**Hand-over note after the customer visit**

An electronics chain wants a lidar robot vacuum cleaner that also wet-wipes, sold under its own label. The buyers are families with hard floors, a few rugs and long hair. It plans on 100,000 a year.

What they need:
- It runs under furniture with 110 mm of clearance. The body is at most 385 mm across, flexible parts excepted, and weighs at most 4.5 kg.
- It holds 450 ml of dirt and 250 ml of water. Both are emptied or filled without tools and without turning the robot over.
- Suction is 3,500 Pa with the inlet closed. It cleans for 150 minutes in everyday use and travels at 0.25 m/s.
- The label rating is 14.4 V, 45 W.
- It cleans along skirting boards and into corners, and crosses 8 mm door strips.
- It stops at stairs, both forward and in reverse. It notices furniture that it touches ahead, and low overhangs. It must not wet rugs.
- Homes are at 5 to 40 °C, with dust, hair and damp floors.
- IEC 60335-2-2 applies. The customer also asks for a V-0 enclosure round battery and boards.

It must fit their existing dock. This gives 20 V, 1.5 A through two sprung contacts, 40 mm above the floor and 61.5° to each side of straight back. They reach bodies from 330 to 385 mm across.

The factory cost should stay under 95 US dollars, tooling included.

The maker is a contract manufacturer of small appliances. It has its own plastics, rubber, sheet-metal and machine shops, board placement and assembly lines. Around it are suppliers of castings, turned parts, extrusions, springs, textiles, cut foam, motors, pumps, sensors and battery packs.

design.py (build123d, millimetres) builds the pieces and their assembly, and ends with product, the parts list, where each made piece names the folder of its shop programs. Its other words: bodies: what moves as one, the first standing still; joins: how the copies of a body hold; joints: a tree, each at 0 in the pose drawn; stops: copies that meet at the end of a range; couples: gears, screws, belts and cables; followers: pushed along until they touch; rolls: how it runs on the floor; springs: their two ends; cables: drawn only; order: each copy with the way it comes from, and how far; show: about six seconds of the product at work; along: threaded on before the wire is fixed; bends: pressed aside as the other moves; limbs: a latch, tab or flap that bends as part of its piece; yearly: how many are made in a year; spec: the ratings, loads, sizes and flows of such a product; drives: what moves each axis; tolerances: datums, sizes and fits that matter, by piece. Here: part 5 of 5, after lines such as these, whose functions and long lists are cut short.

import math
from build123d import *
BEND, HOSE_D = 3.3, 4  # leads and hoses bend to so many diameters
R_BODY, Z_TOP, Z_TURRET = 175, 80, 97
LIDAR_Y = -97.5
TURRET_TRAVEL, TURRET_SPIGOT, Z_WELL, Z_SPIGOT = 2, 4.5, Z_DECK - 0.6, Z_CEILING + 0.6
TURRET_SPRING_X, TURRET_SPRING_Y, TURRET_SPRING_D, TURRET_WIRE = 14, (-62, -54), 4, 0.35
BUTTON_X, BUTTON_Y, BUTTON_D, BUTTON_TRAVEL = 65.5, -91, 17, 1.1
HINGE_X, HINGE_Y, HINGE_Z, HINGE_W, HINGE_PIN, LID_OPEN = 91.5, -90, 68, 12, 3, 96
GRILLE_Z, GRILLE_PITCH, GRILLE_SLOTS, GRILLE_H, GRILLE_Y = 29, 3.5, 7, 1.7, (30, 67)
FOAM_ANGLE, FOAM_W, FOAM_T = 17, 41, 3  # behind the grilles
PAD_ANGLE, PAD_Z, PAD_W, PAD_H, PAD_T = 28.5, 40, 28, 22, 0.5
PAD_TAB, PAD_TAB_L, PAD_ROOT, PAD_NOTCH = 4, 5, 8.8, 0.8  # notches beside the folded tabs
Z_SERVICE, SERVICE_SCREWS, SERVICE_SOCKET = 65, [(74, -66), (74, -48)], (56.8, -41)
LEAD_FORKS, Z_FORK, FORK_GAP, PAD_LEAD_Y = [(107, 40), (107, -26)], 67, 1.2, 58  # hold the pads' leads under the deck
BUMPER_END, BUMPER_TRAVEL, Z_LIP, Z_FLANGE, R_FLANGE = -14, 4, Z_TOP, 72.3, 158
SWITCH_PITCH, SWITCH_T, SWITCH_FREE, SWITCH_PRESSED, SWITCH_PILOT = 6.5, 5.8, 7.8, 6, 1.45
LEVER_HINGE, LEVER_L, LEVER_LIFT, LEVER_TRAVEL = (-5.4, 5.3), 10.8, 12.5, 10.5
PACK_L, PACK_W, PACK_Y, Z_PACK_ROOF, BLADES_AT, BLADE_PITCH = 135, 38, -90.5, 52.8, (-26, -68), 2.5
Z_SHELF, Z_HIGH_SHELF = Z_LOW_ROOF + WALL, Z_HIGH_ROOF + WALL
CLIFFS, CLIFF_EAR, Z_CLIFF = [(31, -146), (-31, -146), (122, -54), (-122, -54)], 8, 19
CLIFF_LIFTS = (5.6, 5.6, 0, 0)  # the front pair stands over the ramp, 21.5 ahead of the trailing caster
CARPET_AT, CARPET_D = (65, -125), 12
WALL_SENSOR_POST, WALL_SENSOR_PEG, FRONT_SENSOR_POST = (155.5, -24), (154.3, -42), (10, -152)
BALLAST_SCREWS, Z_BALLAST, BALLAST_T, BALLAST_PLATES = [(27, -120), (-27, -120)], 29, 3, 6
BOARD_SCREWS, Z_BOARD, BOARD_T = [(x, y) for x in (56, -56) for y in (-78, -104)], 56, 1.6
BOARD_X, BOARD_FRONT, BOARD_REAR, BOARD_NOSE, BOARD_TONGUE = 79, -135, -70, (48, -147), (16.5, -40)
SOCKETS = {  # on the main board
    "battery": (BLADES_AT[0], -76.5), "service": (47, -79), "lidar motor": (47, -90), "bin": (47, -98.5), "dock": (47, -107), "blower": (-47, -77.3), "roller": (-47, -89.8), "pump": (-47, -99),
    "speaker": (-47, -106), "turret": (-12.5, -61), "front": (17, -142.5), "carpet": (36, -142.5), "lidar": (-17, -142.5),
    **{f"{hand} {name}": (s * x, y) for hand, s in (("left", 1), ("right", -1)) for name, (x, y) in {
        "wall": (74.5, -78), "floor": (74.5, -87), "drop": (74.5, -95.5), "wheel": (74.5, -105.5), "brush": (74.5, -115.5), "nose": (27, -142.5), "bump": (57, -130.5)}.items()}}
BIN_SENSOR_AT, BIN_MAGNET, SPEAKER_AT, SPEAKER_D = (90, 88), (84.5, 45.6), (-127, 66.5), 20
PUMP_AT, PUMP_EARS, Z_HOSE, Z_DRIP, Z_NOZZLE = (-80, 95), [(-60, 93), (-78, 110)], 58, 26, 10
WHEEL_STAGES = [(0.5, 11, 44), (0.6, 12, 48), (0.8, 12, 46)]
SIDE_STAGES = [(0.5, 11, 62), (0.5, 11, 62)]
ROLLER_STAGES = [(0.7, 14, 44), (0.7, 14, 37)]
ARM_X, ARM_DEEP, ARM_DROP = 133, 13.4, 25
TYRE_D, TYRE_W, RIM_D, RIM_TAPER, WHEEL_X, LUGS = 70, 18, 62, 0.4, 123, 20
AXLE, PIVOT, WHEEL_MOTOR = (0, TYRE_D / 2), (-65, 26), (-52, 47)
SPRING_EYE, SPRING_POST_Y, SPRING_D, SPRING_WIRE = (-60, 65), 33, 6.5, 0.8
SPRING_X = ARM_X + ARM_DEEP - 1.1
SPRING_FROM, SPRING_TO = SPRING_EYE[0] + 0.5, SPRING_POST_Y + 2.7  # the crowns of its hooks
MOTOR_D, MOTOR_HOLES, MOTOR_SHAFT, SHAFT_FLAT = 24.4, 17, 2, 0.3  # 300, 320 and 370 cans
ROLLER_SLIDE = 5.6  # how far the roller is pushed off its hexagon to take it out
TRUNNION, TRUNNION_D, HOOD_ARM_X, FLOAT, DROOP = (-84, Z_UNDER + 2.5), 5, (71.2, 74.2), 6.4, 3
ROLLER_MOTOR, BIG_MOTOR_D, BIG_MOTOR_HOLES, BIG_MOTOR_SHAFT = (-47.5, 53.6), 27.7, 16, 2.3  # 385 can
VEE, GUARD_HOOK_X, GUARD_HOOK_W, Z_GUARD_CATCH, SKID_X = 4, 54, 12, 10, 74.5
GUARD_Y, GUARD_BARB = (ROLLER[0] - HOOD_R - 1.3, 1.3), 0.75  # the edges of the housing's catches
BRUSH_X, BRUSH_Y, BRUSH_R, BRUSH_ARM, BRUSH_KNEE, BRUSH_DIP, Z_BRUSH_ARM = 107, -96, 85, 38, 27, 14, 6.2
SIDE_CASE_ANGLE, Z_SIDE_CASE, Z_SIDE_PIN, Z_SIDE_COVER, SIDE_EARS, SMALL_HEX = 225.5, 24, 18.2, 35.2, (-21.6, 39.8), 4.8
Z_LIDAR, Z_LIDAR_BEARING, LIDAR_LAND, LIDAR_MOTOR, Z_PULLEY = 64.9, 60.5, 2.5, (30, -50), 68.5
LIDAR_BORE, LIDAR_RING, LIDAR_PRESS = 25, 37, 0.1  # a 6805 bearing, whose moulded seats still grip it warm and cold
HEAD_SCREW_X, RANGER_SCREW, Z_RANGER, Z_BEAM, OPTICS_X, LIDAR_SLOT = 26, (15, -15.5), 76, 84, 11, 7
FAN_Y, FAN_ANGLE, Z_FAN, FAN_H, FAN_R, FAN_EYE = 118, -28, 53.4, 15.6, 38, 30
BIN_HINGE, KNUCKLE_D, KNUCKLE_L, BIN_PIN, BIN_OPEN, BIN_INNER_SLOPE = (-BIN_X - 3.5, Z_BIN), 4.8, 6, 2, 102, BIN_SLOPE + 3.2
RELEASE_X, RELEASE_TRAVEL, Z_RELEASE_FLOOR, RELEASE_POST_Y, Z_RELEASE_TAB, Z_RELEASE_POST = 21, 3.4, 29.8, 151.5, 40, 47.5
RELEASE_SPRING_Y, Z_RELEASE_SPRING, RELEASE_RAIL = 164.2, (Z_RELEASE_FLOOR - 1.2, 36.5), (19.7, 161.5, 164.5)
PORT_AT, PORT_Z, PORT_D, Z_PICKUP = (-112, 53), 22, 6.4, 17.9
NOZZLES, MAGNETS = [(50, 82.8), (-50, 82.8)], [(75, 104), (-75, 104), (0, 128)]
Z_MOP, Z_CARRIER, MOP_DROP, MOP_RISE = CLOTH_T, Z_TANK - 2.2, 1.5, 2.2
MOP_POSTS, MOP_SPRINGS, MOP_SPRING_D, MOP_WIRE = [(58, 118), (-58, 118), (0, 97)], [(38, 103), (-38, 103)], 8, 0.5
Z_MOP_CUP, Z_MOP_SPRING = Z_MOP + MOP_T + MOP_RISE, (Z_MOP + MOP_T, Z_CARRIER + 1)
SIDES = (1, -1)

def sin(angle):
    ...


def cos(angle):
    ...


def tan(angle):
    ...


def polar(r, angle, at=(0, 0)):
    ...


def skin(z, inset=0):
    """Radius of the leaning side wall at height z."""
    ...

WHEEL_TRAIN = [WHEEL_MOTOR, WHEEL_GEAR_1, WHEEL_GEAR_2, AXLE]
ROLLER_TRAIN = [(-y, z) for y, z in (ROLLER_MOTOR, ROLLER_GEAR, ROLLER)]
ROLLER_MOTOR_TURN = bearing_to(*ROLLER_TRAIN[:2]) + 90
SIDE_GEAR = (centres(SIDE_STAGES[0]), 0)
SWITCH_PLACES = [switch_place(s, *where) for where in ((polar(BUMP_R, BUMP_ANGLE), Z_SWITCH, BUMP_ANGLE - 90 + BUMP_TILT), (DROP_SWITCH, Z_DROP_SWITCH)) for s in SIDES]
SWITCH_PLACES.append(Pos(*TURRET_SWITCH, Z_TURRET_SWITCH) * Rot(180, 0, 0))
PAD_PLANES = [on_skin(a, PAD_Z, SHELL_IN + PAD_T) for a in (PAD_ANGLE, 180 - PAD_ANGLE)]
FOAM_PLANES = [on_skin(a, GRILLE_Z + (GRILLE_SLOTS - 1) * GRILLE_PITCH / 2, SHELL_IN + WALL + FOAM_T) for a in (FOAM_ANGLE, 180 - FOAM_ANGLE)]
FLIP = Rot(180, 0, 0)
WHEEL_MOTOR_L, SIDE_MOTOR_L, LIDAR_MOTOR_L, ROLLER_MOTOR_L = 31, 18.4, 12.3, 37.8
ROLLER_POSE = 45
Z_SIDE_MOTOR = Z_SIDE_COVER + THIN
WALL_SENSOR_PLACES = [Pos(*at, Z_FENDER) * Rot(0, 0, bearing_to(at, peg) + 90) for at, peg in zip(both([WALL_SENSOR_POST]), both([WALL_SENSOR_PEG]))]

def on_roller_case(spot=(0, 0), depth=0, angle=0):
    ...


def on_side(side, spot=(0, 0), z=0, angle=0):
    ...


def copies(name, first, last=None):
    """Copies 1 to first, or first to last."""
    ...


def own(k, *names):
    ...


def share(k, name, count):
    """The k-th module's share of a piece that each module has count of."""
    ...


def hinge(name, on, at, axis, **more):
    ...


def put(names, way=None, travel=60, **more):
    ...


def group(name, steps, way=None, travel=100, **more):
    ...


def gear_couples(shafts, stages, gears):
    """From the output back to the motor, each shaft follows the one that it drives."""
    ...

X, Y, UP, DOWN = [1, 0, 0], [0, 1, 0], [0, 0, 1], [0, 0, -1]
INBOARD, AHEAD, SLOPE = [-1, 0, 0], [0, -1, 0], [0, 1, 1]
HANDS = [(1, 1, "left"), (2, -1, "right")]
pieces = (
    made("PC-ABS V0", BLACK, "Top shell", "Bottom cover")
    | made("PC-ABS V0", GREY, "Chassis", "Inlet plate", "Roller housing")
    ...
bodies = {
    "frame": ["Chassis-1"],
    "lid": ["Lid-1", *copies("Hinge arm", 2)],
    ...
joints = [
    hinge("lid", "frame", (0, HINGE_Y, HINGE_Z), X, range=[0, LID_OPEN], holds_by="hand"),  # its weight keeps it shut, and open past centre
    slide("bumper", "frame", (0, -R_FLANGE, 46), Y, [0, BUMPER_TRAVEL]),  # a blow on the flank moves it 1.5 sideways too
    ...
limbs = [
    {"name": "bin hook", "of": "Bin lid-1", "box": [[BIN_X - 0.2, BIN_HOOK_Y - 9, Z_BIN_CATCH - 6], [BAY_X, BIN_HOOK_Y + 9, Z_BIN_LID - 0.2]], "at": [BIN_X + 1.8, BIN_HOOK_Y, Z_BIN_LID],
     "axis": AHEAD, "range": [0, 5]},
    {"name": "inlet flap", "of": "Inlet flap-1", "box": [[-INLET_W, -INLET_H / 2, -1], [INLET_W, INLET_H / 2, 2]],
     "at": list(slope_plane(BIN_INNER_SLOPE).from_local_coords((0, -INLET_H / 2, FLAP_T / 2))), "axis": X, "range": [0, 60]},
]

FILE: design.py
stops = [
    {"joint": "lid", "at": 0, "between": ["Lid-1", "Top shell-1"]},
    {"joint": "lid", "at": LID_OPEN, "between": ["Hinge arm-1", "Top shell-1"]},
    *[{"joint": "bumper", "at": at, "between": ["Bumper-1", "Top shell-1"]} for at in (0, BUMPER_TRAVEL)],
    *[{"joint": name, "at": at, "between": [f"Button-{k}", stop]}
      for k, name in ((1, "home button"), (2, "power button")) for at, stop in ((0, "Front panel-1"), (BUTTON_TRAVEL, "Top shell-1"))],
    *[{"joint": "turret", "at": at, "between": ["Turret surround-1", "Top shell-1"]} for at in (0, TURRET_TRAVEL)],
    {"joint": "roller housing", "at": -DROOP, "between": ["Roller housing-1", "Bottom cover-1"]},
    {"joint": "roller housing", "at": FLOAT, "between": ["Roller housing-1", "Chassis-1"]},
    {"joint": "bin", "at": 0, "between": ["Bin-1", "Chassis-1"]},
    {"joint": "bin lid", "at": BIN_OPEN, "between": ["Bin lid-1", "Bin-1"]},
    {"joint": "mop", "at": -MOP_DROP, "between": ["Mop washer-1", "Mop carrier-1"]},
    {"joint": "mop", "at": MOP_RISE, "between": ["Mop holder-1", "Mop carrier-1"]},
    {"joint": "tank release", "at": 0, "between": ["Tank release-1", "Release washer-1"]},
    {"joint": "tank release", "at": RELEASE_TRAVEL, "between": ["Tank release-1", "Tank top-1"]},
]
couples = [
    *gear_couples(["roller motor", "roller gear", "roller"], ROLLER_STAGES, own(1, "Roller pinion", "Roller gear", "Roller output gear")),
    {"follows": "lidar motor", "drive": "lidar", "between": ["Lidar pulley-1", "Lidar rotor-1"], "belt": "Lidar belt-1"},
]
drives = [
    {"joint": "roller", "by": ["Roller motor-1", "Roller rotor-1"], "rated": 0.06, "peak": 0.28, "speed": 7000},
    {"joint": "lidar", "by": ["Lidar motor-1", "Lidar motor rotor-1"], "rated": 0.003, "peak": 0.012, "speed": 1800},
    {"joint": "fan", "by": ["Blower housing-1", "Blower impeller-1"], "rated": 0.014, "peak": 0.03, "speed": 141000},  # rated with the duct open; it speeds up as the duct is choked
]
springs = [
    {"copy": "Release spring-1", "from": ["tank", [0, RELEASE_SPRING_Y, Z_RELEASE_SPRING[0]]], "to": ["tank release", [0, RELEASE_SPRING_Y, Z_RELEASE_SPRING[1]]]},
    *[{"copy": name, "from": ["tank", [*at, Z_MOP_SPRING[1]]], "to": ["mop", [*at, Z_MOP_SPRING[0]]]} for name, at in zip(copies("Mop spring", 2), MOP_SPRINGS)],
    *[{"copy": f"Turret spring-{k}", "from": ["frame", [s * TURRET_SPRING_X, TURRET_SPRING_Y[1], Z_WELL]], "to": ["turret", [s * TURRET_SPRING_X, TURRET_SPRING_Y[0], Z_WELL]]}
      for k, s, _ in HANDS],
]
bends = [
    ["Bumper spring-1", "Bumper-1"], ["Button dome-1", "Button-1"], ["Button dome-2", "Button-2"],
    ["Inlet sleeve-1", "Roller housing-1"], ["Bin latch-1", "Bin lid-1"],
]
joins = [
    *[[name, "Lid-1", "weld"] for name in copies("Hinge arm", 2)],
    *[[name, "Bumper-1", "glue"] for name in own(1, "Rubber strip", "Top window", "Low window", "Left window", "Right window")],
    *[[name, "Top shell-1", "press"] for name in own(1, "Service cap", "WiFi key")],
    *[[name, "Top shell-1", "glue"] for name in copies("Charging pad", 2) + copies("Exhaust foam", 2)],
    *[[f"Button tip-{k}", f"Button-{k}", "press"] for k in (1, 2)],
    *[[name, "Chassis-1", "glue"] for name in own(1, "Carpet sensor", "Speaker", "Battery connector", "Drip nozzle", "Drip tee", "Tank coupling")],
    ["Fan duct-1", "Chassis-1", "glue"],  # a bead of sealant under its rim
    ["Caster axle-1", "Caster fork-1", "press"],
    ["Roller guard-1", "Roller housing-1", "snap"], ["Scraper-1", "Roller guard-1", "glue"],
    ["Roller pinion-1", "Roller rotor-1", "press"],
    ["Roller bearing outer-1", "Roller gearcase-1", "press"], ["Roller bearing inner-1", "Roller output gear-1", "press"],
    ["Roller bearing outer-2", "Roller core-1", "press"], ["Roller bearing inner-2", "Roller end cap-1", "press"],
    *[[name, "Roller core-1", "glue"] for name in copies("Roller blade", 2) + copies("Bristle strip", 2)],
    ["Inlet plate-1", "Chassis-1", "weld"], ["Inlet sleeve-1", "Inlet plate-1", "glue"], ["Inlet gasket-1", "Inlet plate-1", "glue"],
    ["Lidar bearing outer-1", "Lidar base-1", "press"], ["Lidar bearing inner-1", "Lidar rotor-1", "press"], ["Lidar pulley-1", "Lidar motor rotor-1", "press"],
    ["Fixed coil-1", "Lidar base-1", "glue"], ["Turning coil-1", "Lidar rotor-1", "glue"],
    *[[name, "Bin-1", "glue"] for name in copies("Bin hinge pin", 2)], ["Bin gasket-1", "Bin lid-1", "glue"],
    *[[name, "Bin-1", "glue"] for name in ("Outlet seal-1", "Inlet flap-1", "Magnet-7")],
    ["Fan seal-1", "Fan duct-1", "glue"], ["Exhaust duct-1", "Blower housing-1", "press"],
    ["Tank base-1", "Tank top-1", "weld"],
    *[[name, "Tank top-1", "press"] for name in own(1, "Filler plug", "Tank valve")],  # each has a bead behind the wall
    *[[name, "Tank top-1", "glue"] for name in copies("Tank vent", 2)],
    *[[name, "Tank base-1", "glue"] for name in copies("Magnet", 3)],
    *[[name, "Mop carrier-1", "glue"] for name in copies("Magnet", 4, 6)],
    *[[f"Magnet-{k}", f"Magnet-{k + 3}", "magnet"] for k in (1, 2, 3)],
    *[[name, "Mop holder-1", "glue"] for name in copies("Hook tape", 3)],
    *[[name, "Battery-1", "glue"] for name in copies("Battery pad", 2)],
]
followers = [{"joint": "turret lever", "between": ["Switch lever-5", "Turret surround-1"], "toward": -1}]
wheel_modules, wheel_covers, side_drives = [], [], []
for k, s, hand in HANDS:
    case, cover, fender = (f"{hand.title()} {name}-1" for name in ("arm case", "arm cover", "wheel cover"))
    arm, out, inward, side_pinion = f"{hand} arm", [s, 0, 0], [-s, 0, 0], f"Motor pinion-{k + 2}"
    wheel_shafts = [f"{hand} {name}" for name in ("wheel motor", "wheel gear 1", "wheel gear 2", "wheel")]
    side_shafts = [f"{hand} {name}" for name in ("brush motor", "brush gear", "brush")]
    gear_pins = [f"Arm gear pin-{k}", f"Gear pin-{k + 3}"]
    side_spots = [(s * x, y) for x, y in ((BRUSH_X, BRUSH_Y), polar(SIDE_GEAR[0], SIDE_CASE_ANGLE, (BRUSH_X, BRUSH_Y)), (BRUSH_X, BRUSH_Y))]
    bodies[arm] = [case, cover, *own(k, "Wheel motor", "Wheel bearing outer"), *share(k, "Arm screw", 4), *share(k, "Wheel motor screw", 2), *gear_pins]
    bodies |= zip(wheel_shafts, [own(k, "Wheel rotor", "Motor pinion"), own(k, "Wheel gear 1"), own(k, "Wheel gear 2"),
        own(k, "Wheel", "Tyre", "Wheel output gear", "Wheel screw", "Wheel bearing inner")])
    bodies |= zip(side_shafts, [[f"Side rotor-{k}", side_pinion], own(k, "Side gear"), own(k, "Side brush", "Side output gear", "Brush screw") + share(k, "Tuft", 3)])
    joints.append(hinge(arm, "frame", (s * WHEEL_X, *PIVOT), INBOARD, range=[0, ARM_DROP], lifted=True))
    joints += [hinge(name, arm, (s * ARM_X, *at), X) for name, at in zip(wheel_shafts, WHEEL_TRAIN)][::-1]
    joints += [hinge(name, "frame", (*at, 30), UP) for name, at in zip(side_shafts, side_spots)][::-1]
    stops += [{"joint": arm, "at": 0, "between": [case, fender]}, {"joint": arm, "at": ARM_DROP, "between": [case, "Chassis-1"]}]
    couples += gear_couples(wheel_shafts, WHEEL_STAGES, own(k, "Motor pinion", "Wheel gear 1", "Wheel gear 2", "Wheel output gear"))
    couples += gear_couples(side_shafts, SIDE_STAGES, [side_pinion, *own(k, "Side gear", "Side output gear")])
    drives.append({"joint": wheel_shafts[-1], "by": own(k, "Wheel motor", "Wheel rotor"), "rated": 0.18, "peak": 0.68, "speed": 490})
    drives.append({"joint": side_shafts[-1], "by": own(k, "Side motor", "Side rotor"), "rated": 0.03, "peak": 0.15, "speed": 1020})
    springs.append({"copy": f"Wheel spring-{k}", "from": ["frame", [s * SPRING_X, SPRING_TO, SPRING_EYE[1]]], "to": [arm, [s * SPRING_X, SPRING_FROM, SPRING_EYE[1]]]})
    for name, copy, presser in ((f"{hand} bump lever", k, "Bumper-1"), (f"{hand} drop lever", k + 2, case)):
        bodies[name] = own(copy, "Switch lever")
        joints.append(hinge(name, "frame", (SWITCH_PLACES[copy - 1] * Pos(*LEVER_HINGE, SWITCH_T / 2)).position, [0, 0, -s], range=[0, LEVER_TRAVEL]))
        followers.append({"joint": name, "between": [*bodies[name], presser], "toward": -1})
    joins += [
        [f"Motor pinion-{k}", f"Wheel rotor-{k}", "press"], [side_pinion, f"Side rotor-{k}", "press"], [f"Tyre-{k}", f"Wheel-{k}", "overmould"],
        [f"Wheel bearing inner-{k}", f"Wheel output gear-{k}", "press"], [f"Wheel bearing outer-{k}", case, "press"], [f"Side bush-{k}", f"Side gearcase-{k}", "press"],
        *[[f"Side brush-{k}", name, "overmould"] for name in share(k, "Tuft", 3)],
    ]
    wheel_modules += group(f"{hand} wheel module", [
        put(case), put(own(k, "Wheel bearing outer", "Wheel bearing inner"), inward), put(own(k, "Wheel motor", "Wheel rotor"), inward), put(share(k, "Wheel motor screw", 2), out),
        put(f"Motor pinion-{k}", out), put(gear_pins, out), put(own(k, "Wheel output gear", "Wheel gear 1"), out), put(f"Wheel gear 2-{k}", out),
        put(cover, out), put(share(k, "Arm screw", 4), out),
        *group(f"{hand} wheel", [put(f"Wheel-{k}"), put(f"Tyre-{k}", in_place="poured")], inward),  # injected over the wheel
        put(f"Wheel screw-{k}", inward), put(f"Pivot shaft-{k}", inward)], UP)
    wheel_covers += [put(fender, UP), put(f"Wheel spring-{k}", UP)]  # the spring is hooked on once its cover is screwed down
    side_drives += group(f"{hand} side drive", [
        put(f"Side gearcase-{k}"), put(f"Side bush-{k}", DOWN), put(f"Gear pin-{k}", UP), put(f"Side output gear-{k}", UP), put(f"Side gear-{k}", UP),
        *group(f"{hand} side motor", [put(f"Side gearcover-{k}"), put(own(k, "Side motor", "Side rotor"), UP), put(share(k, "Side motor screw", 2), DOWN),
            put(side_pinion, DOWN)], UP)], UP)

order = [
    put("Chassis-1"),
    *group("caster", [put("Caster fork-1"), put("Caster roller-1", DOWN), put("Caster axle-1", X)], DOWN),
    put("Caster washer-1", UP), put("Caster screw-1", UP),
    put(copies("Floor sensor", 4) + own(1, "Carpet sensor", "Speaker", "Bin sensor", "Bumper spring"), UP, 80),
    put(copies("Floor sensor screw", 4) + own(1, "Bin sensor screw", "Spring screw"), UP, 80),
    *[put(name, UP) for name in copies("Ballast", BALLAST_PLATES)], put(copies("Ballast screw", 2), UP),
    *group("inlet", [put("Inlet plate-1"), put("Inlet sleeve-1", [0, -1, -1]), put("Inlet gasket-1", SLOPE)], SLOPE, 70),
    put("Battery connector-1", DOWN), *[put(own(k, "Switch", "Switch lever"), UP) for k in (1, 2, 3, 4)], put(copies("Switch screw", 4), UP),
    *wheel_modules, put(copies("Pivot cap", 2), path=[[0, -6, 0], [0, 0, 60]]),
    *[put(f"Pivot cap-{k + 2}", path=[[0, 0, 2.7], [s * 14, 0, 0], [0, 0, 60]]) for k, s, _ in HANDS], put(copies("Pivot screw", 4), UP, 80),
    *wheel_covers, *side_drives, put(copies("Wheel cover screw", 6) + copies("Side drive screw", 4), UP, 80),
    put(copies("Wall sensor", 2) + ["Front sensor-1"], UP), put(copies("Sensor screw", 4), UP),
    *group("roller module", [
        put("Roller housing-1"),
        *group("roller drive", [put("Roller gearcase-1"), put(own(1, "Roller bearing outer", "Roller bearing inner"), X), put(own(1, "Roller motor", "Roller rotor"), X),
            put(copies("Roller motor screw", 2), INBOARD), put(["Roller pinion-1", "Gear pin-3"], INBOARD)], INBOARD),
        put(copies("Roller case screw", 2), INBOARD),
        put("Roller output gear-1", INBOARD), put("Roller gear-1", INBOARD), put("Roller gearcover-1", INBOARD), put(copies("Roller cover screw", 3), INBOARD)], DOWN),
    put(copies("Trunnion washer", 2), DOWN), put(copies("Trunnion screw", 2), DOWN),
    put(own(1, "Drip nozzle", "Drip tee", "Tank coupling"), DOWN),
    put(own(1, "Pump", "Fan duct"), UP), put(copies("Pump screw", 2) + copies("Duct screw", 2), UP), put("Fan seal-1", UP),
    *group("blower", [put(own(1, "Blower housing", "Blower impeller")), put("Exhaust duct-1", [cos(FAN_ANGLE), sin(FAN_ANGLE), 0])], UP),
    put(copies("Blower screw", 3), UP),
    put("Main board-1", UP), put(copies("Board screw", 4), UP),
    *group("lidar", [
        put("Lidar base-1"), put(own(1, "Lidar bearing outer", "Lidar bearing inner"), UP), put("Fixed coil-1", UP),
        put(own(1, "Lidar motor", "Lidar motor rotor"), DOWN), put(copies("Lidar motor screw", 2), UP), put("Lidar pulley-1", UP),
        *group("lidar head", [put("Lidar rotor-1"), put("Turning coil-1", DOWN), put("Range finder-1", UP), put(copies("Range finder screw", 2), UP),
            put("Lidar hood-1", UP), put(copies("Hood screw", 2), DOWN)], UP),
        put("Lidar belt-1", in_place="wound")], UP),  # stretched over head and pulley
    put(copies("Lidar screw", 4), UP),
    *group("bin", [put("Bin-1"), put("Inlet flap-1", SLOPE, 70), put("Filter-1", UP, 80), put(["Outlet seal-1", "Magnet-7"], Y),
        *group("bin lid", [put("Bin lid-1"), put("Bin gasket-1", DOWN)], UP), put("Bin hinge pin-1", AHEAD), put("Bin hinge pin-2", Y)], UP),
    *group("top", [
        put("Top shell-1"), *[put(name, list(plane.z_dir)) for name, plane in zip(copies("Charging pad", 2), PAD_PLANES)],
        *[put(name, list(-plane.z_dir), 30) for name, plane in zip(copies("Exhaust foam", 2), FOAM_PLANES)],
        put(copies("Turret spring", 2), UP),
        put(own(1, "Service cap", "WiFi key", "Bin latch", "Turret surround") + copies("Button dome", 2), UP), put(own(1, "Service board", "Latch screw"), DOWN, 80),
        put(copies("Service screw", 2), DOWN, 80),
        put(["Turret cap-1"] + copies("Button", 2), UP), put(copies("Turret washer", 3), DOWN, 80), put(copies("Turret screw", 3) + copies("Button tip", 2), DOWN, 80),
        put(own(5, "Switch", "Switch lever"), DOWN, 80), put("Switch screw-5", DOWN, 80),
        *group("lid", [put("Lid-1"), put(copies("Hinge arm", 2), DOWN), put("Hinge pin-1", X), put("Hinge pin-2", INBOARD), put("Front panel-1", AHEAD)], UP),
        put(copies("Panel screw", 4), DOWN, 80)], UP),
    put(copies("Shell screw", 6), DOWN),
    *group("bumper", [put("Bumper-1"), put(own(1, "Top window", "Low window"), Y), put("Left window-1", INBOARD), put("Right window-1", X),
        put("Rubber strip-1", AHEAD, 180)], path=[[0, 0, 2.3], [0, -180, 0]]),
    put("Bumper strip-1", DOWN), put(copies("Strip screw", 6), DOWN),
    *group("battery", [put("Battery-1"), put(copies("Battery pad", 2), UP)], DOWN),
    put("Bottom cover-1", DOWN), put(copies("Cover screw", 4), DOWN),
    *[step for k, s, hand in HANDS for step in group(f"{hand} brush", [put(share(k, "Tuft", 3)), put(f"Side brush-{k}", in_place="poured")], DOWN)],  # injected over the tufts
    put(copies("Brush screw", 2), DOWN),
    *group("roller brush", [
        put("Roller core-1"),
        *[put(name, [0, cos(ROLLER_POSE + a), sin(ROLLER_POSE + a)]) for name, a in zip(copies("Roller blade", 2) + copies("Bristle strip", 2), (0, 180, 90, 270))],
        put(own(2, "Roller bearing outer", "Roller bearing inner"), X), put("Roller end cap-1", X)], path=[[ROLLER_SLIDE, 0, 0], [0, 0, -60]]),
    *group("roller guard", [put("Roller guard-1"), put("Scraper-1", UP)], path=[[0, -1.5, 0], [0, 0, -60]],
        turn={"at": [0, GUARD_Y[0] + GUARD_BARB, Z_GUARD_CATCH + 0.05], "axis": INBOARD, "angle": 20}),
    *group("tank", [put("Tank top-1"), put("Tank base-1", DOWN), put(copies("Magnet", 3), DOWN), put("Tank valve-1", AHEAD),
        put(own(1, "Filler plug", "Release spring") + copies("Tank vent", 2), UP), put("Tank release-1", UP), put("Release washer-1", UP), put("Release screw-1", UP)], Y, 130),
    *group("mop", [put("Mop holder-1"), put(copies("Hook tape", 3), DOWN), put(copies("Mop spring", 2), UP),
        *group("mop carrier", [put("Mop carrier-1"), put(copies("Magnet", 4, 6), UP)], UP), put(copies("Mop washer", 3), UP), put(copies("Mop screw", 3), UP), put("Mop cloth-1", DOWN)], DOWN),
]


def plug(name, shift=0):
    """The mouth of an upright socket on the main board, shifted along its row of pins."""
    x, y = SOCKETS[name]
    at = (x + shift, y) if y < BOARD_FRONT + 10 else (x, y + shift)
    return (*at, Z_BOARD + BOARD_T + {"blower": 7, "dock": 6, "roller": 6}.get(name, 4)), UP


def terminal(place, point, way):
    return tuple((place * Pos(*point)).position), tuple((place * Pos(*way)).position - place.position)

def twin(name, place, points, way, d=0.9, pitch=1.25, shift=0):
    """A red and a black core, from a socket to two terminals."""
    return {f"{name} {colour}": (d, plug(name, shift - s * pitch / 2), terminal(place, point, way)) for colour, s, point in zip(("red", "black"), SIDES, points)}


def tags(length, d=MOTOR_D):
    """The solder tags on a motor's back."""
    return [(s * d / 3, 0, -length - 2) for s in SIDES]


def forks(s):
    """The straight run of a pad's lead through its two forks."""
    (x, rear), (_, front) = LEAD_FORKS
    return [(s * x, y, Z_FORK + 3.5) for y in (front - 10, rear + 8)]


SWITCH_TAGS = [(x, -5, SWITCH_T / 2) for x in (-5.08, 0)]
LEADS = {  # diameter, and each end with the way it leaves; a lead of several cores is drawn as one
    **{f"battery {core}": (d, ((x, BOARD_REAR + 2, Z_BOARD + 4.6), Y), ((x, BLADES_AT[1] + 2.5, Z_PACK_ROOF - 2), Y))
       for core, d, k in (("red", 1.4, 1), ("sense", 1, 0), ("black", 1.4, -1)) for x in [BLADES_AT[0] + k * BLADE_PITCH]},
    **twin("blower", Pos(-FAN_R - 1.2, FAN_Y, Z_FAN), [(0, 0, z) for z in (11, 8)], INBOARD, 1.4, 2.5, -2.5),
    "blower speed": (1.2, plug("blower", 2.5), ((-FAN_R - 1.2, FAN_Y, Z_FAN + 5), INBOARD)),
    **twin("roller", on_roller_case(ROLLER_TRAIN[0], 0, ROLLER_MOTOR_TURN), tags(ROLLER_MOTOR_L, BIG_MOTOR_D), DOWN, 1.3, 4),
    "service": (1.6, plug("service"), ((SERVICE_SOCKET[0] - 2.5, SERVICE_SOCKET[1], Z_SERVICE + 3.7), INBOARD)),
    **twin("lidar", Pos(0, LIDAR_Y - 6, Z_LIDAR_BEARING - 1), [(-s * 1.2, 0, 0) for s in SIDES], AHEAD, 1, 2.5),
    **twin("turret", SWITCH_PLACES[4], SWITCH_TAGS, AHEAD),
    **twin("lidar motor", Pos(*LIDAR_MOTOR, Z_LIDAR), tags(LIDAR_MOTOR_L), AHEAD),
    **twin("pump", Pos(*PUMP_AT, Z_SHELF), [(x, 5, 16.8) for x in (12, 9)], Y),
    **twin("speaker", Pos(*SPEAKER_AT, Z_SHELF), [(9, s * 1.5, 4) for s in SIDES], UP),
    "bin": (1.2, plug("bin"), ((BIN_SENSOR_AT[0] - 5.5, BIN_SENSOR_AT[1] + 1, Z_SHELF + 7.6), UP)),
    "front": (1.4, plug("front"), ((8, FRONT_SENSOR_POST[1] - 3.6, 65), Y)),
    "carpet": (1.2, plug("carpet"), ((*CARPET_AT, 20.1), UP)),
}
for k, s, hand in HANDS:
    encoder_board = Pos(s * (ARM_X - WHEEL_MOTOR_L - 1.5), *WHEEL_MOTOR)
    LEADS |= {
        **twin(f"{hand} wheel", encoder_board, [(0, *polar(11.6, a)) for a in (188, 198)], AHEAD, shift=-2.5),
        f"{hand} encoder": (1.4, plug(f"{hand} wheel", 1.25), terminal(encoder_board, (0, *polar(11.6, 212)), AHEAD)),
        f"{hand} pad": (1.2, plug("dock", -s), terminal(PAD_PLANES[k - 1].location, (0, PAD_ROOT + 1.5 * PAD_T, -PAD_TAB_L), DOWN)),
        **twin(f"{hand} brush", on_side(s, z=Z_SIDE_MOTOR, angle=90) * FLIP, tags(SIDE_MOTOR_L)[::s], DOWN),  # crossed on the right, so that both sweep inward
        **twin(f"{hand} drop", SWITCH_PLACES[k + 1], SWITCH_TAGS, AHEAD),
        **twin(f"{hand} bump", SWITCH_PLACES[k - 1], SWITCH_TAGS, AHEAD),
        f"{hand} wall": (1.2, plug(f"{hand} wall"), terminal(WALL_SENSOR_PLACES[k - 1], (0, -22, 5), UP)),
        f"{hand} floor": (1.2, plug(f"{hand} floor"), ((s * (CLIFFS[2][0] - 8), CLIFFS[2][1], Z_CLIFF - 1), [-s, 0, 0])),
        f"{hand} nose": (1.2, plug(f"{hand} nose"), ((CLIFFS[k - 1][0], CLIFFS[k - 1][1] - 2, Z_CLIFF + CLIFF_LIFTS[0] + 1.4), UP)),
    }
# The leads "service", "turret" and "pad" are fitted to the top shell on the bench; their loops let it be held open while they are plugged in.
# The leads "wheel", "encoder" and "roller" hang in bows, so that arms and housing drop without pulling on them.
WAYS = {  # the straight run from the socket, the corners on the way, and the straight run to the far end
    "battery red": [4.5, 9],
    "battery sense": [4.5, 6],
    "battery black": [6.5, 8],
    "blower red": [5.5, (-108, -50, 71), (-108.5, 7.5, 49.5), (-104.5, 88.5, 71.5), 7],
    "blower black": [6.5, (-33.5, -40.5, 71), (-105, -25, 58), (-106, 73.5, 46), (-96.5, 92, 64.5), 4.5],
    "blower speed": [4.5, (-33.5, -35, 69), (-104, -25, 55), (-109, 64.5, 46), (-99, 95, 66), 7.5],
    "roller red": [9, (-43.5, -79.5, 70), 6],
    "roller black": [7, (-42, -68.5, 67.5), (-32.5, -61, 61.5), 10],
    "service": [6.9, (48, -64, 68), (50, -56, 56), (84, -54, 56), (84, -36, 56), (47, -37, 56), 7.3],
    "lidar red": [4.5, (-12.5, -137.5, 64.5), 15.5],
    "lidar black": [4, (-11, -137.5, 65), 16],
    "turret red": [4.5, (-2.5, -47, 65.5), (-2, -35, 57), (14, -33.5, 56), (14, -27, 54), (-29.5, -33, 60), 2],
    "turret black": [4, (-7, -51.5, 64.5), (3.5, -36, 59.5), (12, -35.5, 58), (12, -29, 55.5), (-20.5, -36, 61), 2],
    "lidar motor red": [9, (45, -82, 68.5), 7.5],
    "lidar motor black": [3, (40.5, -77.5, 71.5), 10.5],
    "pump red": [3, (-84, -65, 71), (-104.5, -53.5, 69), (-109.5, 2, 48), (-107.5, 105, 56), 7],
    "pump black": [3, (-94.5, -46.5, 72), (-103.5, -24.5, 50), (-105, 101.5, 62.5), (-84, 108.5, 58.5), 3],
    "speaker red": [3.5, (-85, -61, 69), (-97.5, -60, 69), (-107.5, -1.5, 59), (-111, 58, 48.5), 2.5],
    "speaker black": [3.5, (-70, -69, 63), (-94.5, -66, 49.5), (-101.5, -55, 65.5), (-107, -15, 52), (-104, 56, 46.5), 3],
    "bin": [5.5, (62, -81, 63), (107, -18, 54), (107, 77.5, 50), 4],
    "front": [6.5, (12, -148.5, 66), 2.5],
    "carpet": [6.5, (47.5, -139.5, 63), (52.5, -136, 54), 3.5],
    "left wheel red": [8, (84.5, -106.5, 72), (86.5, -99.5, 63.5), (84, -82, 41.5), 2],
    "left wheel black": [4.5, (86.5, -105.5, 68.5), (90, -102.5, 61.5), (88.5, -94.5, 39), 3],
    "left encoder": [7.5, (106, -95.5, 69.5), 6.5],
    "left pad": [4.5, (54.5, -128, 67.5), (60.5, -115.5, 64), (59, -89.5, 65.5), (84.5, -54, 54), *forks(1), *[(x, PAD_LEAD_Y, Z_HIGH_SHELF + 2.1) for x in (117.5, 124.5)], 3],
    "left brush red": [10, 8.5],
    "left brush black": [4, 5],
    "left drop red": [3.5, (80, -96, 66), (92, -81, 23), 3.5],
    "left drop black": [4.5, (85.5, -63, 57), (106, -80, 17.5), 4],
    "left bump red": [3.5, (89.5, -109, 63.5), (103.5, -98, 64.5), 2.5],
    "left bump black": [2.5, (64, -129, 66.5), (119, -89, 57), 3],
    "left wall": [4, (83.5, -73.5, 68), (83.5, -74.5, 36.5), (148.5, -65, 57.5), 3.5],
    "left floor": [5.5, (90.5, -55, 57.5), 12],
    "left nose": [8.5, (32, -149.5, 63.5), 16],
    "right wheel red": [6.5, (-83.5, -115.5, 65.5), (-86.5, -106, 54), (-87, -83, 41), 5.5],
    "right wheel black": [6, (-84, -96.5, 68.5), (-79.5, -89.5, 43), (-94, -77.5, 37.5), 2],
    "right encoder": [10.5, (-84, -102, 68), (-81.5, -89.5, 40.5), (-84, -85, 39.5), 2],
    "right pad": [7.5, (48, -32, 69.5), (19, -30, 58.5), (-20.5, -29, 58.5), (-60.5, -30, 65), *forks(-1), 1.5],
    "right brush red": [10, 8.5],
    "right brush black": [3.5, 5],
    "right drop red": [3, (-80, -98.5, 66), (-89.5, -83, 23), 3],
    "right drop black": [3, (-78, -90.5, 67), (-87.5, -87.5, 22), 3.5],
    "right bump red": [3.5, (-84.5, -111, 64), (-114.5, -89.5, 58), 2.5],
    "right bump black": [5, (-80, -119, 64), (-118, -93.5, 57.5), 3],
    "right wall": [6, (-65.5, -68, 64.5), (-90.5, -67.5, 36), (-149, -68, 55.5), 4.5],
    "right floor": [5, (-77, -77.5, 65), 9.5],
    "right nose": [8.5, (-32, -149.5, 63.5), 16],
}
CARRIERS = {"roller red": "roller housing", "roller black": "roller housing"} | {f"{hand} {name}": f"{hand} arm" for *_, hand in HANDS for name in ("wheel red", "wheel black", "encoder")}
COLOURS = {name: colour for name in LEADS for colour, ends in (("red", ("red", "left pad")), ("white", ("encoder", "service", "sense", "speed"))) if name.endswith(ends)}


def run(d, finish, corners, carrier="frame", base="frame"):
    """A lead or hose through its corners, each rounded to BEND diameters."""
    corners = [Vector(corner) for corner in corners]
    ways = [(b - a).normalized() for a, b in zip(corners, corners[1:])]
    points = [(corners[0], ways[0])]
    for corner, before, after in zip(corners[1:], ways, ways[1:]):
        leg = BEND * d * tan(before.get_angle(after) / 2)
        points += [(corner - before * leg, before), (corner + after * leg, after)]
    points.append((corners[-1], ways[-1]))
    on = [base] * (len(points) - 2) + [carrier] * 2
    return {"d": d, "finish": finish, "through": [[body, [round(c, 2) for c in at], [round(c, 3) for c in way]] for body, (at, way) in zip(on, points)]}


def lead(name):
    (d, (start, out), (end, back)), (first, *corners, last) = LEADS[name], WAYS[name]
    corners = [start, Vector(start) + Vector(out) * first, *corners, Vector(end) + Vector(back) * last, end]
    return run(d, COLOURS.get(name, "black") + " rubber", corners, CARRIERS.get(name, "frame"))


def hose(*corners):
    return run(HOSE_D, "clear", corners)


# Rails. The pack gives 14.4 V, 1.7 A on average and 3.1 A at the controller's limit of 45 W, through its own protection, the blade connector, a 7 A fuse and the main switch, a MOSFET
# (leads "battery": plus, minus, thermistor). The power key shuts that switch and the controller holds it; off, 40 uA flow. Converters make 5 V, 2 A, and from that 3.3 V and 0.9 V.
# The dock feeds 20 V, 1.5 A through the leads "left pad" (plus) and "right pad" (minus): to the charger (1.5 A, 16.8 V, with precharge and taper) and to the 5 V converter, so a flat robot wakes.
# 14.4 V: each wheel motor on a DRV8870 bridge, limited to 0.77 A (leads "wheel", and "encoder" with four cores); the roller motor on a third, limited to 3.3 A (leads "roller", two contacts each);
# both side motors on MOSFETs, behind 0.2 A resetting fuses (leads "brush"); the blower, which has its own driver (leads "blower": supply, return, and a pair for speed in and out).
# The controller reads the currents of all three brushes, and stops one that is jammed.
# 5 V: lidar motor and pump on MOSFETs (two cores each); the speaker on its amplifier (two cores); the lidar's fixed coil on a resonant bridge, whence the turning coil feeds the range finder
# across the air gap, which hands the scan to the mapping processor (leads "lidar", two pairs).
# 3.3 V, on inputs of the controller: floor sensors ("nose", "floor"), wall, front, carpet and bin sensors (three or four cores), bumper, turret and wheel-drop switches (two cores),
# the service board (seven). The power key, a pressed bumper or turret, a dropped wheel or a missing floor makes the controller stop the drives; the bridges brake by shorting their motors.
cables = [lead(name) for name in LEADS] + [
    *[run(0.9, f"{colour} rubber", [(s * 6, LIDAR_Y, z) for z in (Z_LIDAR_BEARING + 7, Z_RANGER)], "lidar", "lidar") for colour, s in zip(("red", "black"), SIDES)],
    hose((*PORT_AT, Z_SHELF + 6), (*PORT_AT, Z_HOSE), (PORT_AT[0], PUMP_AT[1], Z_HOSE), (PUMP_AT[0] - 18, PUMP_AT[1], Z_HOSE)),
    hose((PUMP_AT[0] + 6, PUMP_AT[1], Z_HOSE), (PUMP_AT[0] + 11, PUMP_AT[1], Z_HOSE), (*NOZZLES[1], Z_HOSE), (*NOZZLES[1], Z_SHELF + 6)),
    hose((NOZZLES[1][0] + 7, NOZZLES[1][1], Z_DRIP), (NOZZLES[0][0] - 7, NOZZLES[0][1], Z_DRIP)),
]

product = {
    "name": "Lidar vacuuming and mopping robot",
    "yearly": 100000,
    "pieces": pieces,
    "bodies": bodies,
    "joins": joins,
    "joints": joints,
    "stops": stops,
    "couples": couples,
    "followers": followers,
    "limbs": limbs,
    "drives": drives,
    "springs": springs,
    "bends": bends,
    "cables": cables,
    "rolls": {"along": AHEAD, "wheels": [["left wheel", "Tyre-1"], ["right wheel", "Tyre-2"], ["caster roller", "Caster roller-1"]]},
    "order": order,
    "tolerances": {"Lidar base": {"features": [{"at": [0, LIDAR_Y, Z_LIDAR_BEARING + 1], "d": LIDAR_RING - LIDAR_PRESS, "size": [-0.15, 0.04]}]},
                   "Lidar rotor": {"features": [{"at": [0, 0, Z_LIDAR_BEARING + 6], "d": LIDAR_BORE + LIDAR_PRESS, "size": [-0.05, 0.1]}]}},
    "show": [
        {"move": {"caster": 180, "lidar": 720, "fan": -1800, "left brush": -360, "right brush": 360, "roller": 720}, "seconds": 1.2, "steady": True},
        {"move": {"roll": 300, "lidar": 2160, "fan": -5400, "left brush": -1080, "right brush": 1080, "roller": 2880}, "seconds": 2, "steady": True},
        {"move": {"bumper": BUMPER_TRAVEL, "turret": TURRET_TRAVEL}, "seconds": 0.3},
        {"move": {"bumper": 0, "turret": 0}, "seconds": 0.3},
        {"move": {"lid": LID_OPEN}, "seconds": 1.2},
        {"move": {"lid": 0}, "seconds": 1},
    ],
    "spec": {"size": [None, None, Z_TURRET], "grams": 4090, "volts": 14.4, "watts": 45,
             "flows": [{"of": "air", "in": [0, -6, 12], "out": [*polar(skin(GRILLE_Z + 3 * GRILLE_PITCH, 8), FOAM_ANGLE), GRILLE_Z + 3 * GRILLE_PITCH], "open": {"inlet flap": 60}, "bore": 8}]},
}
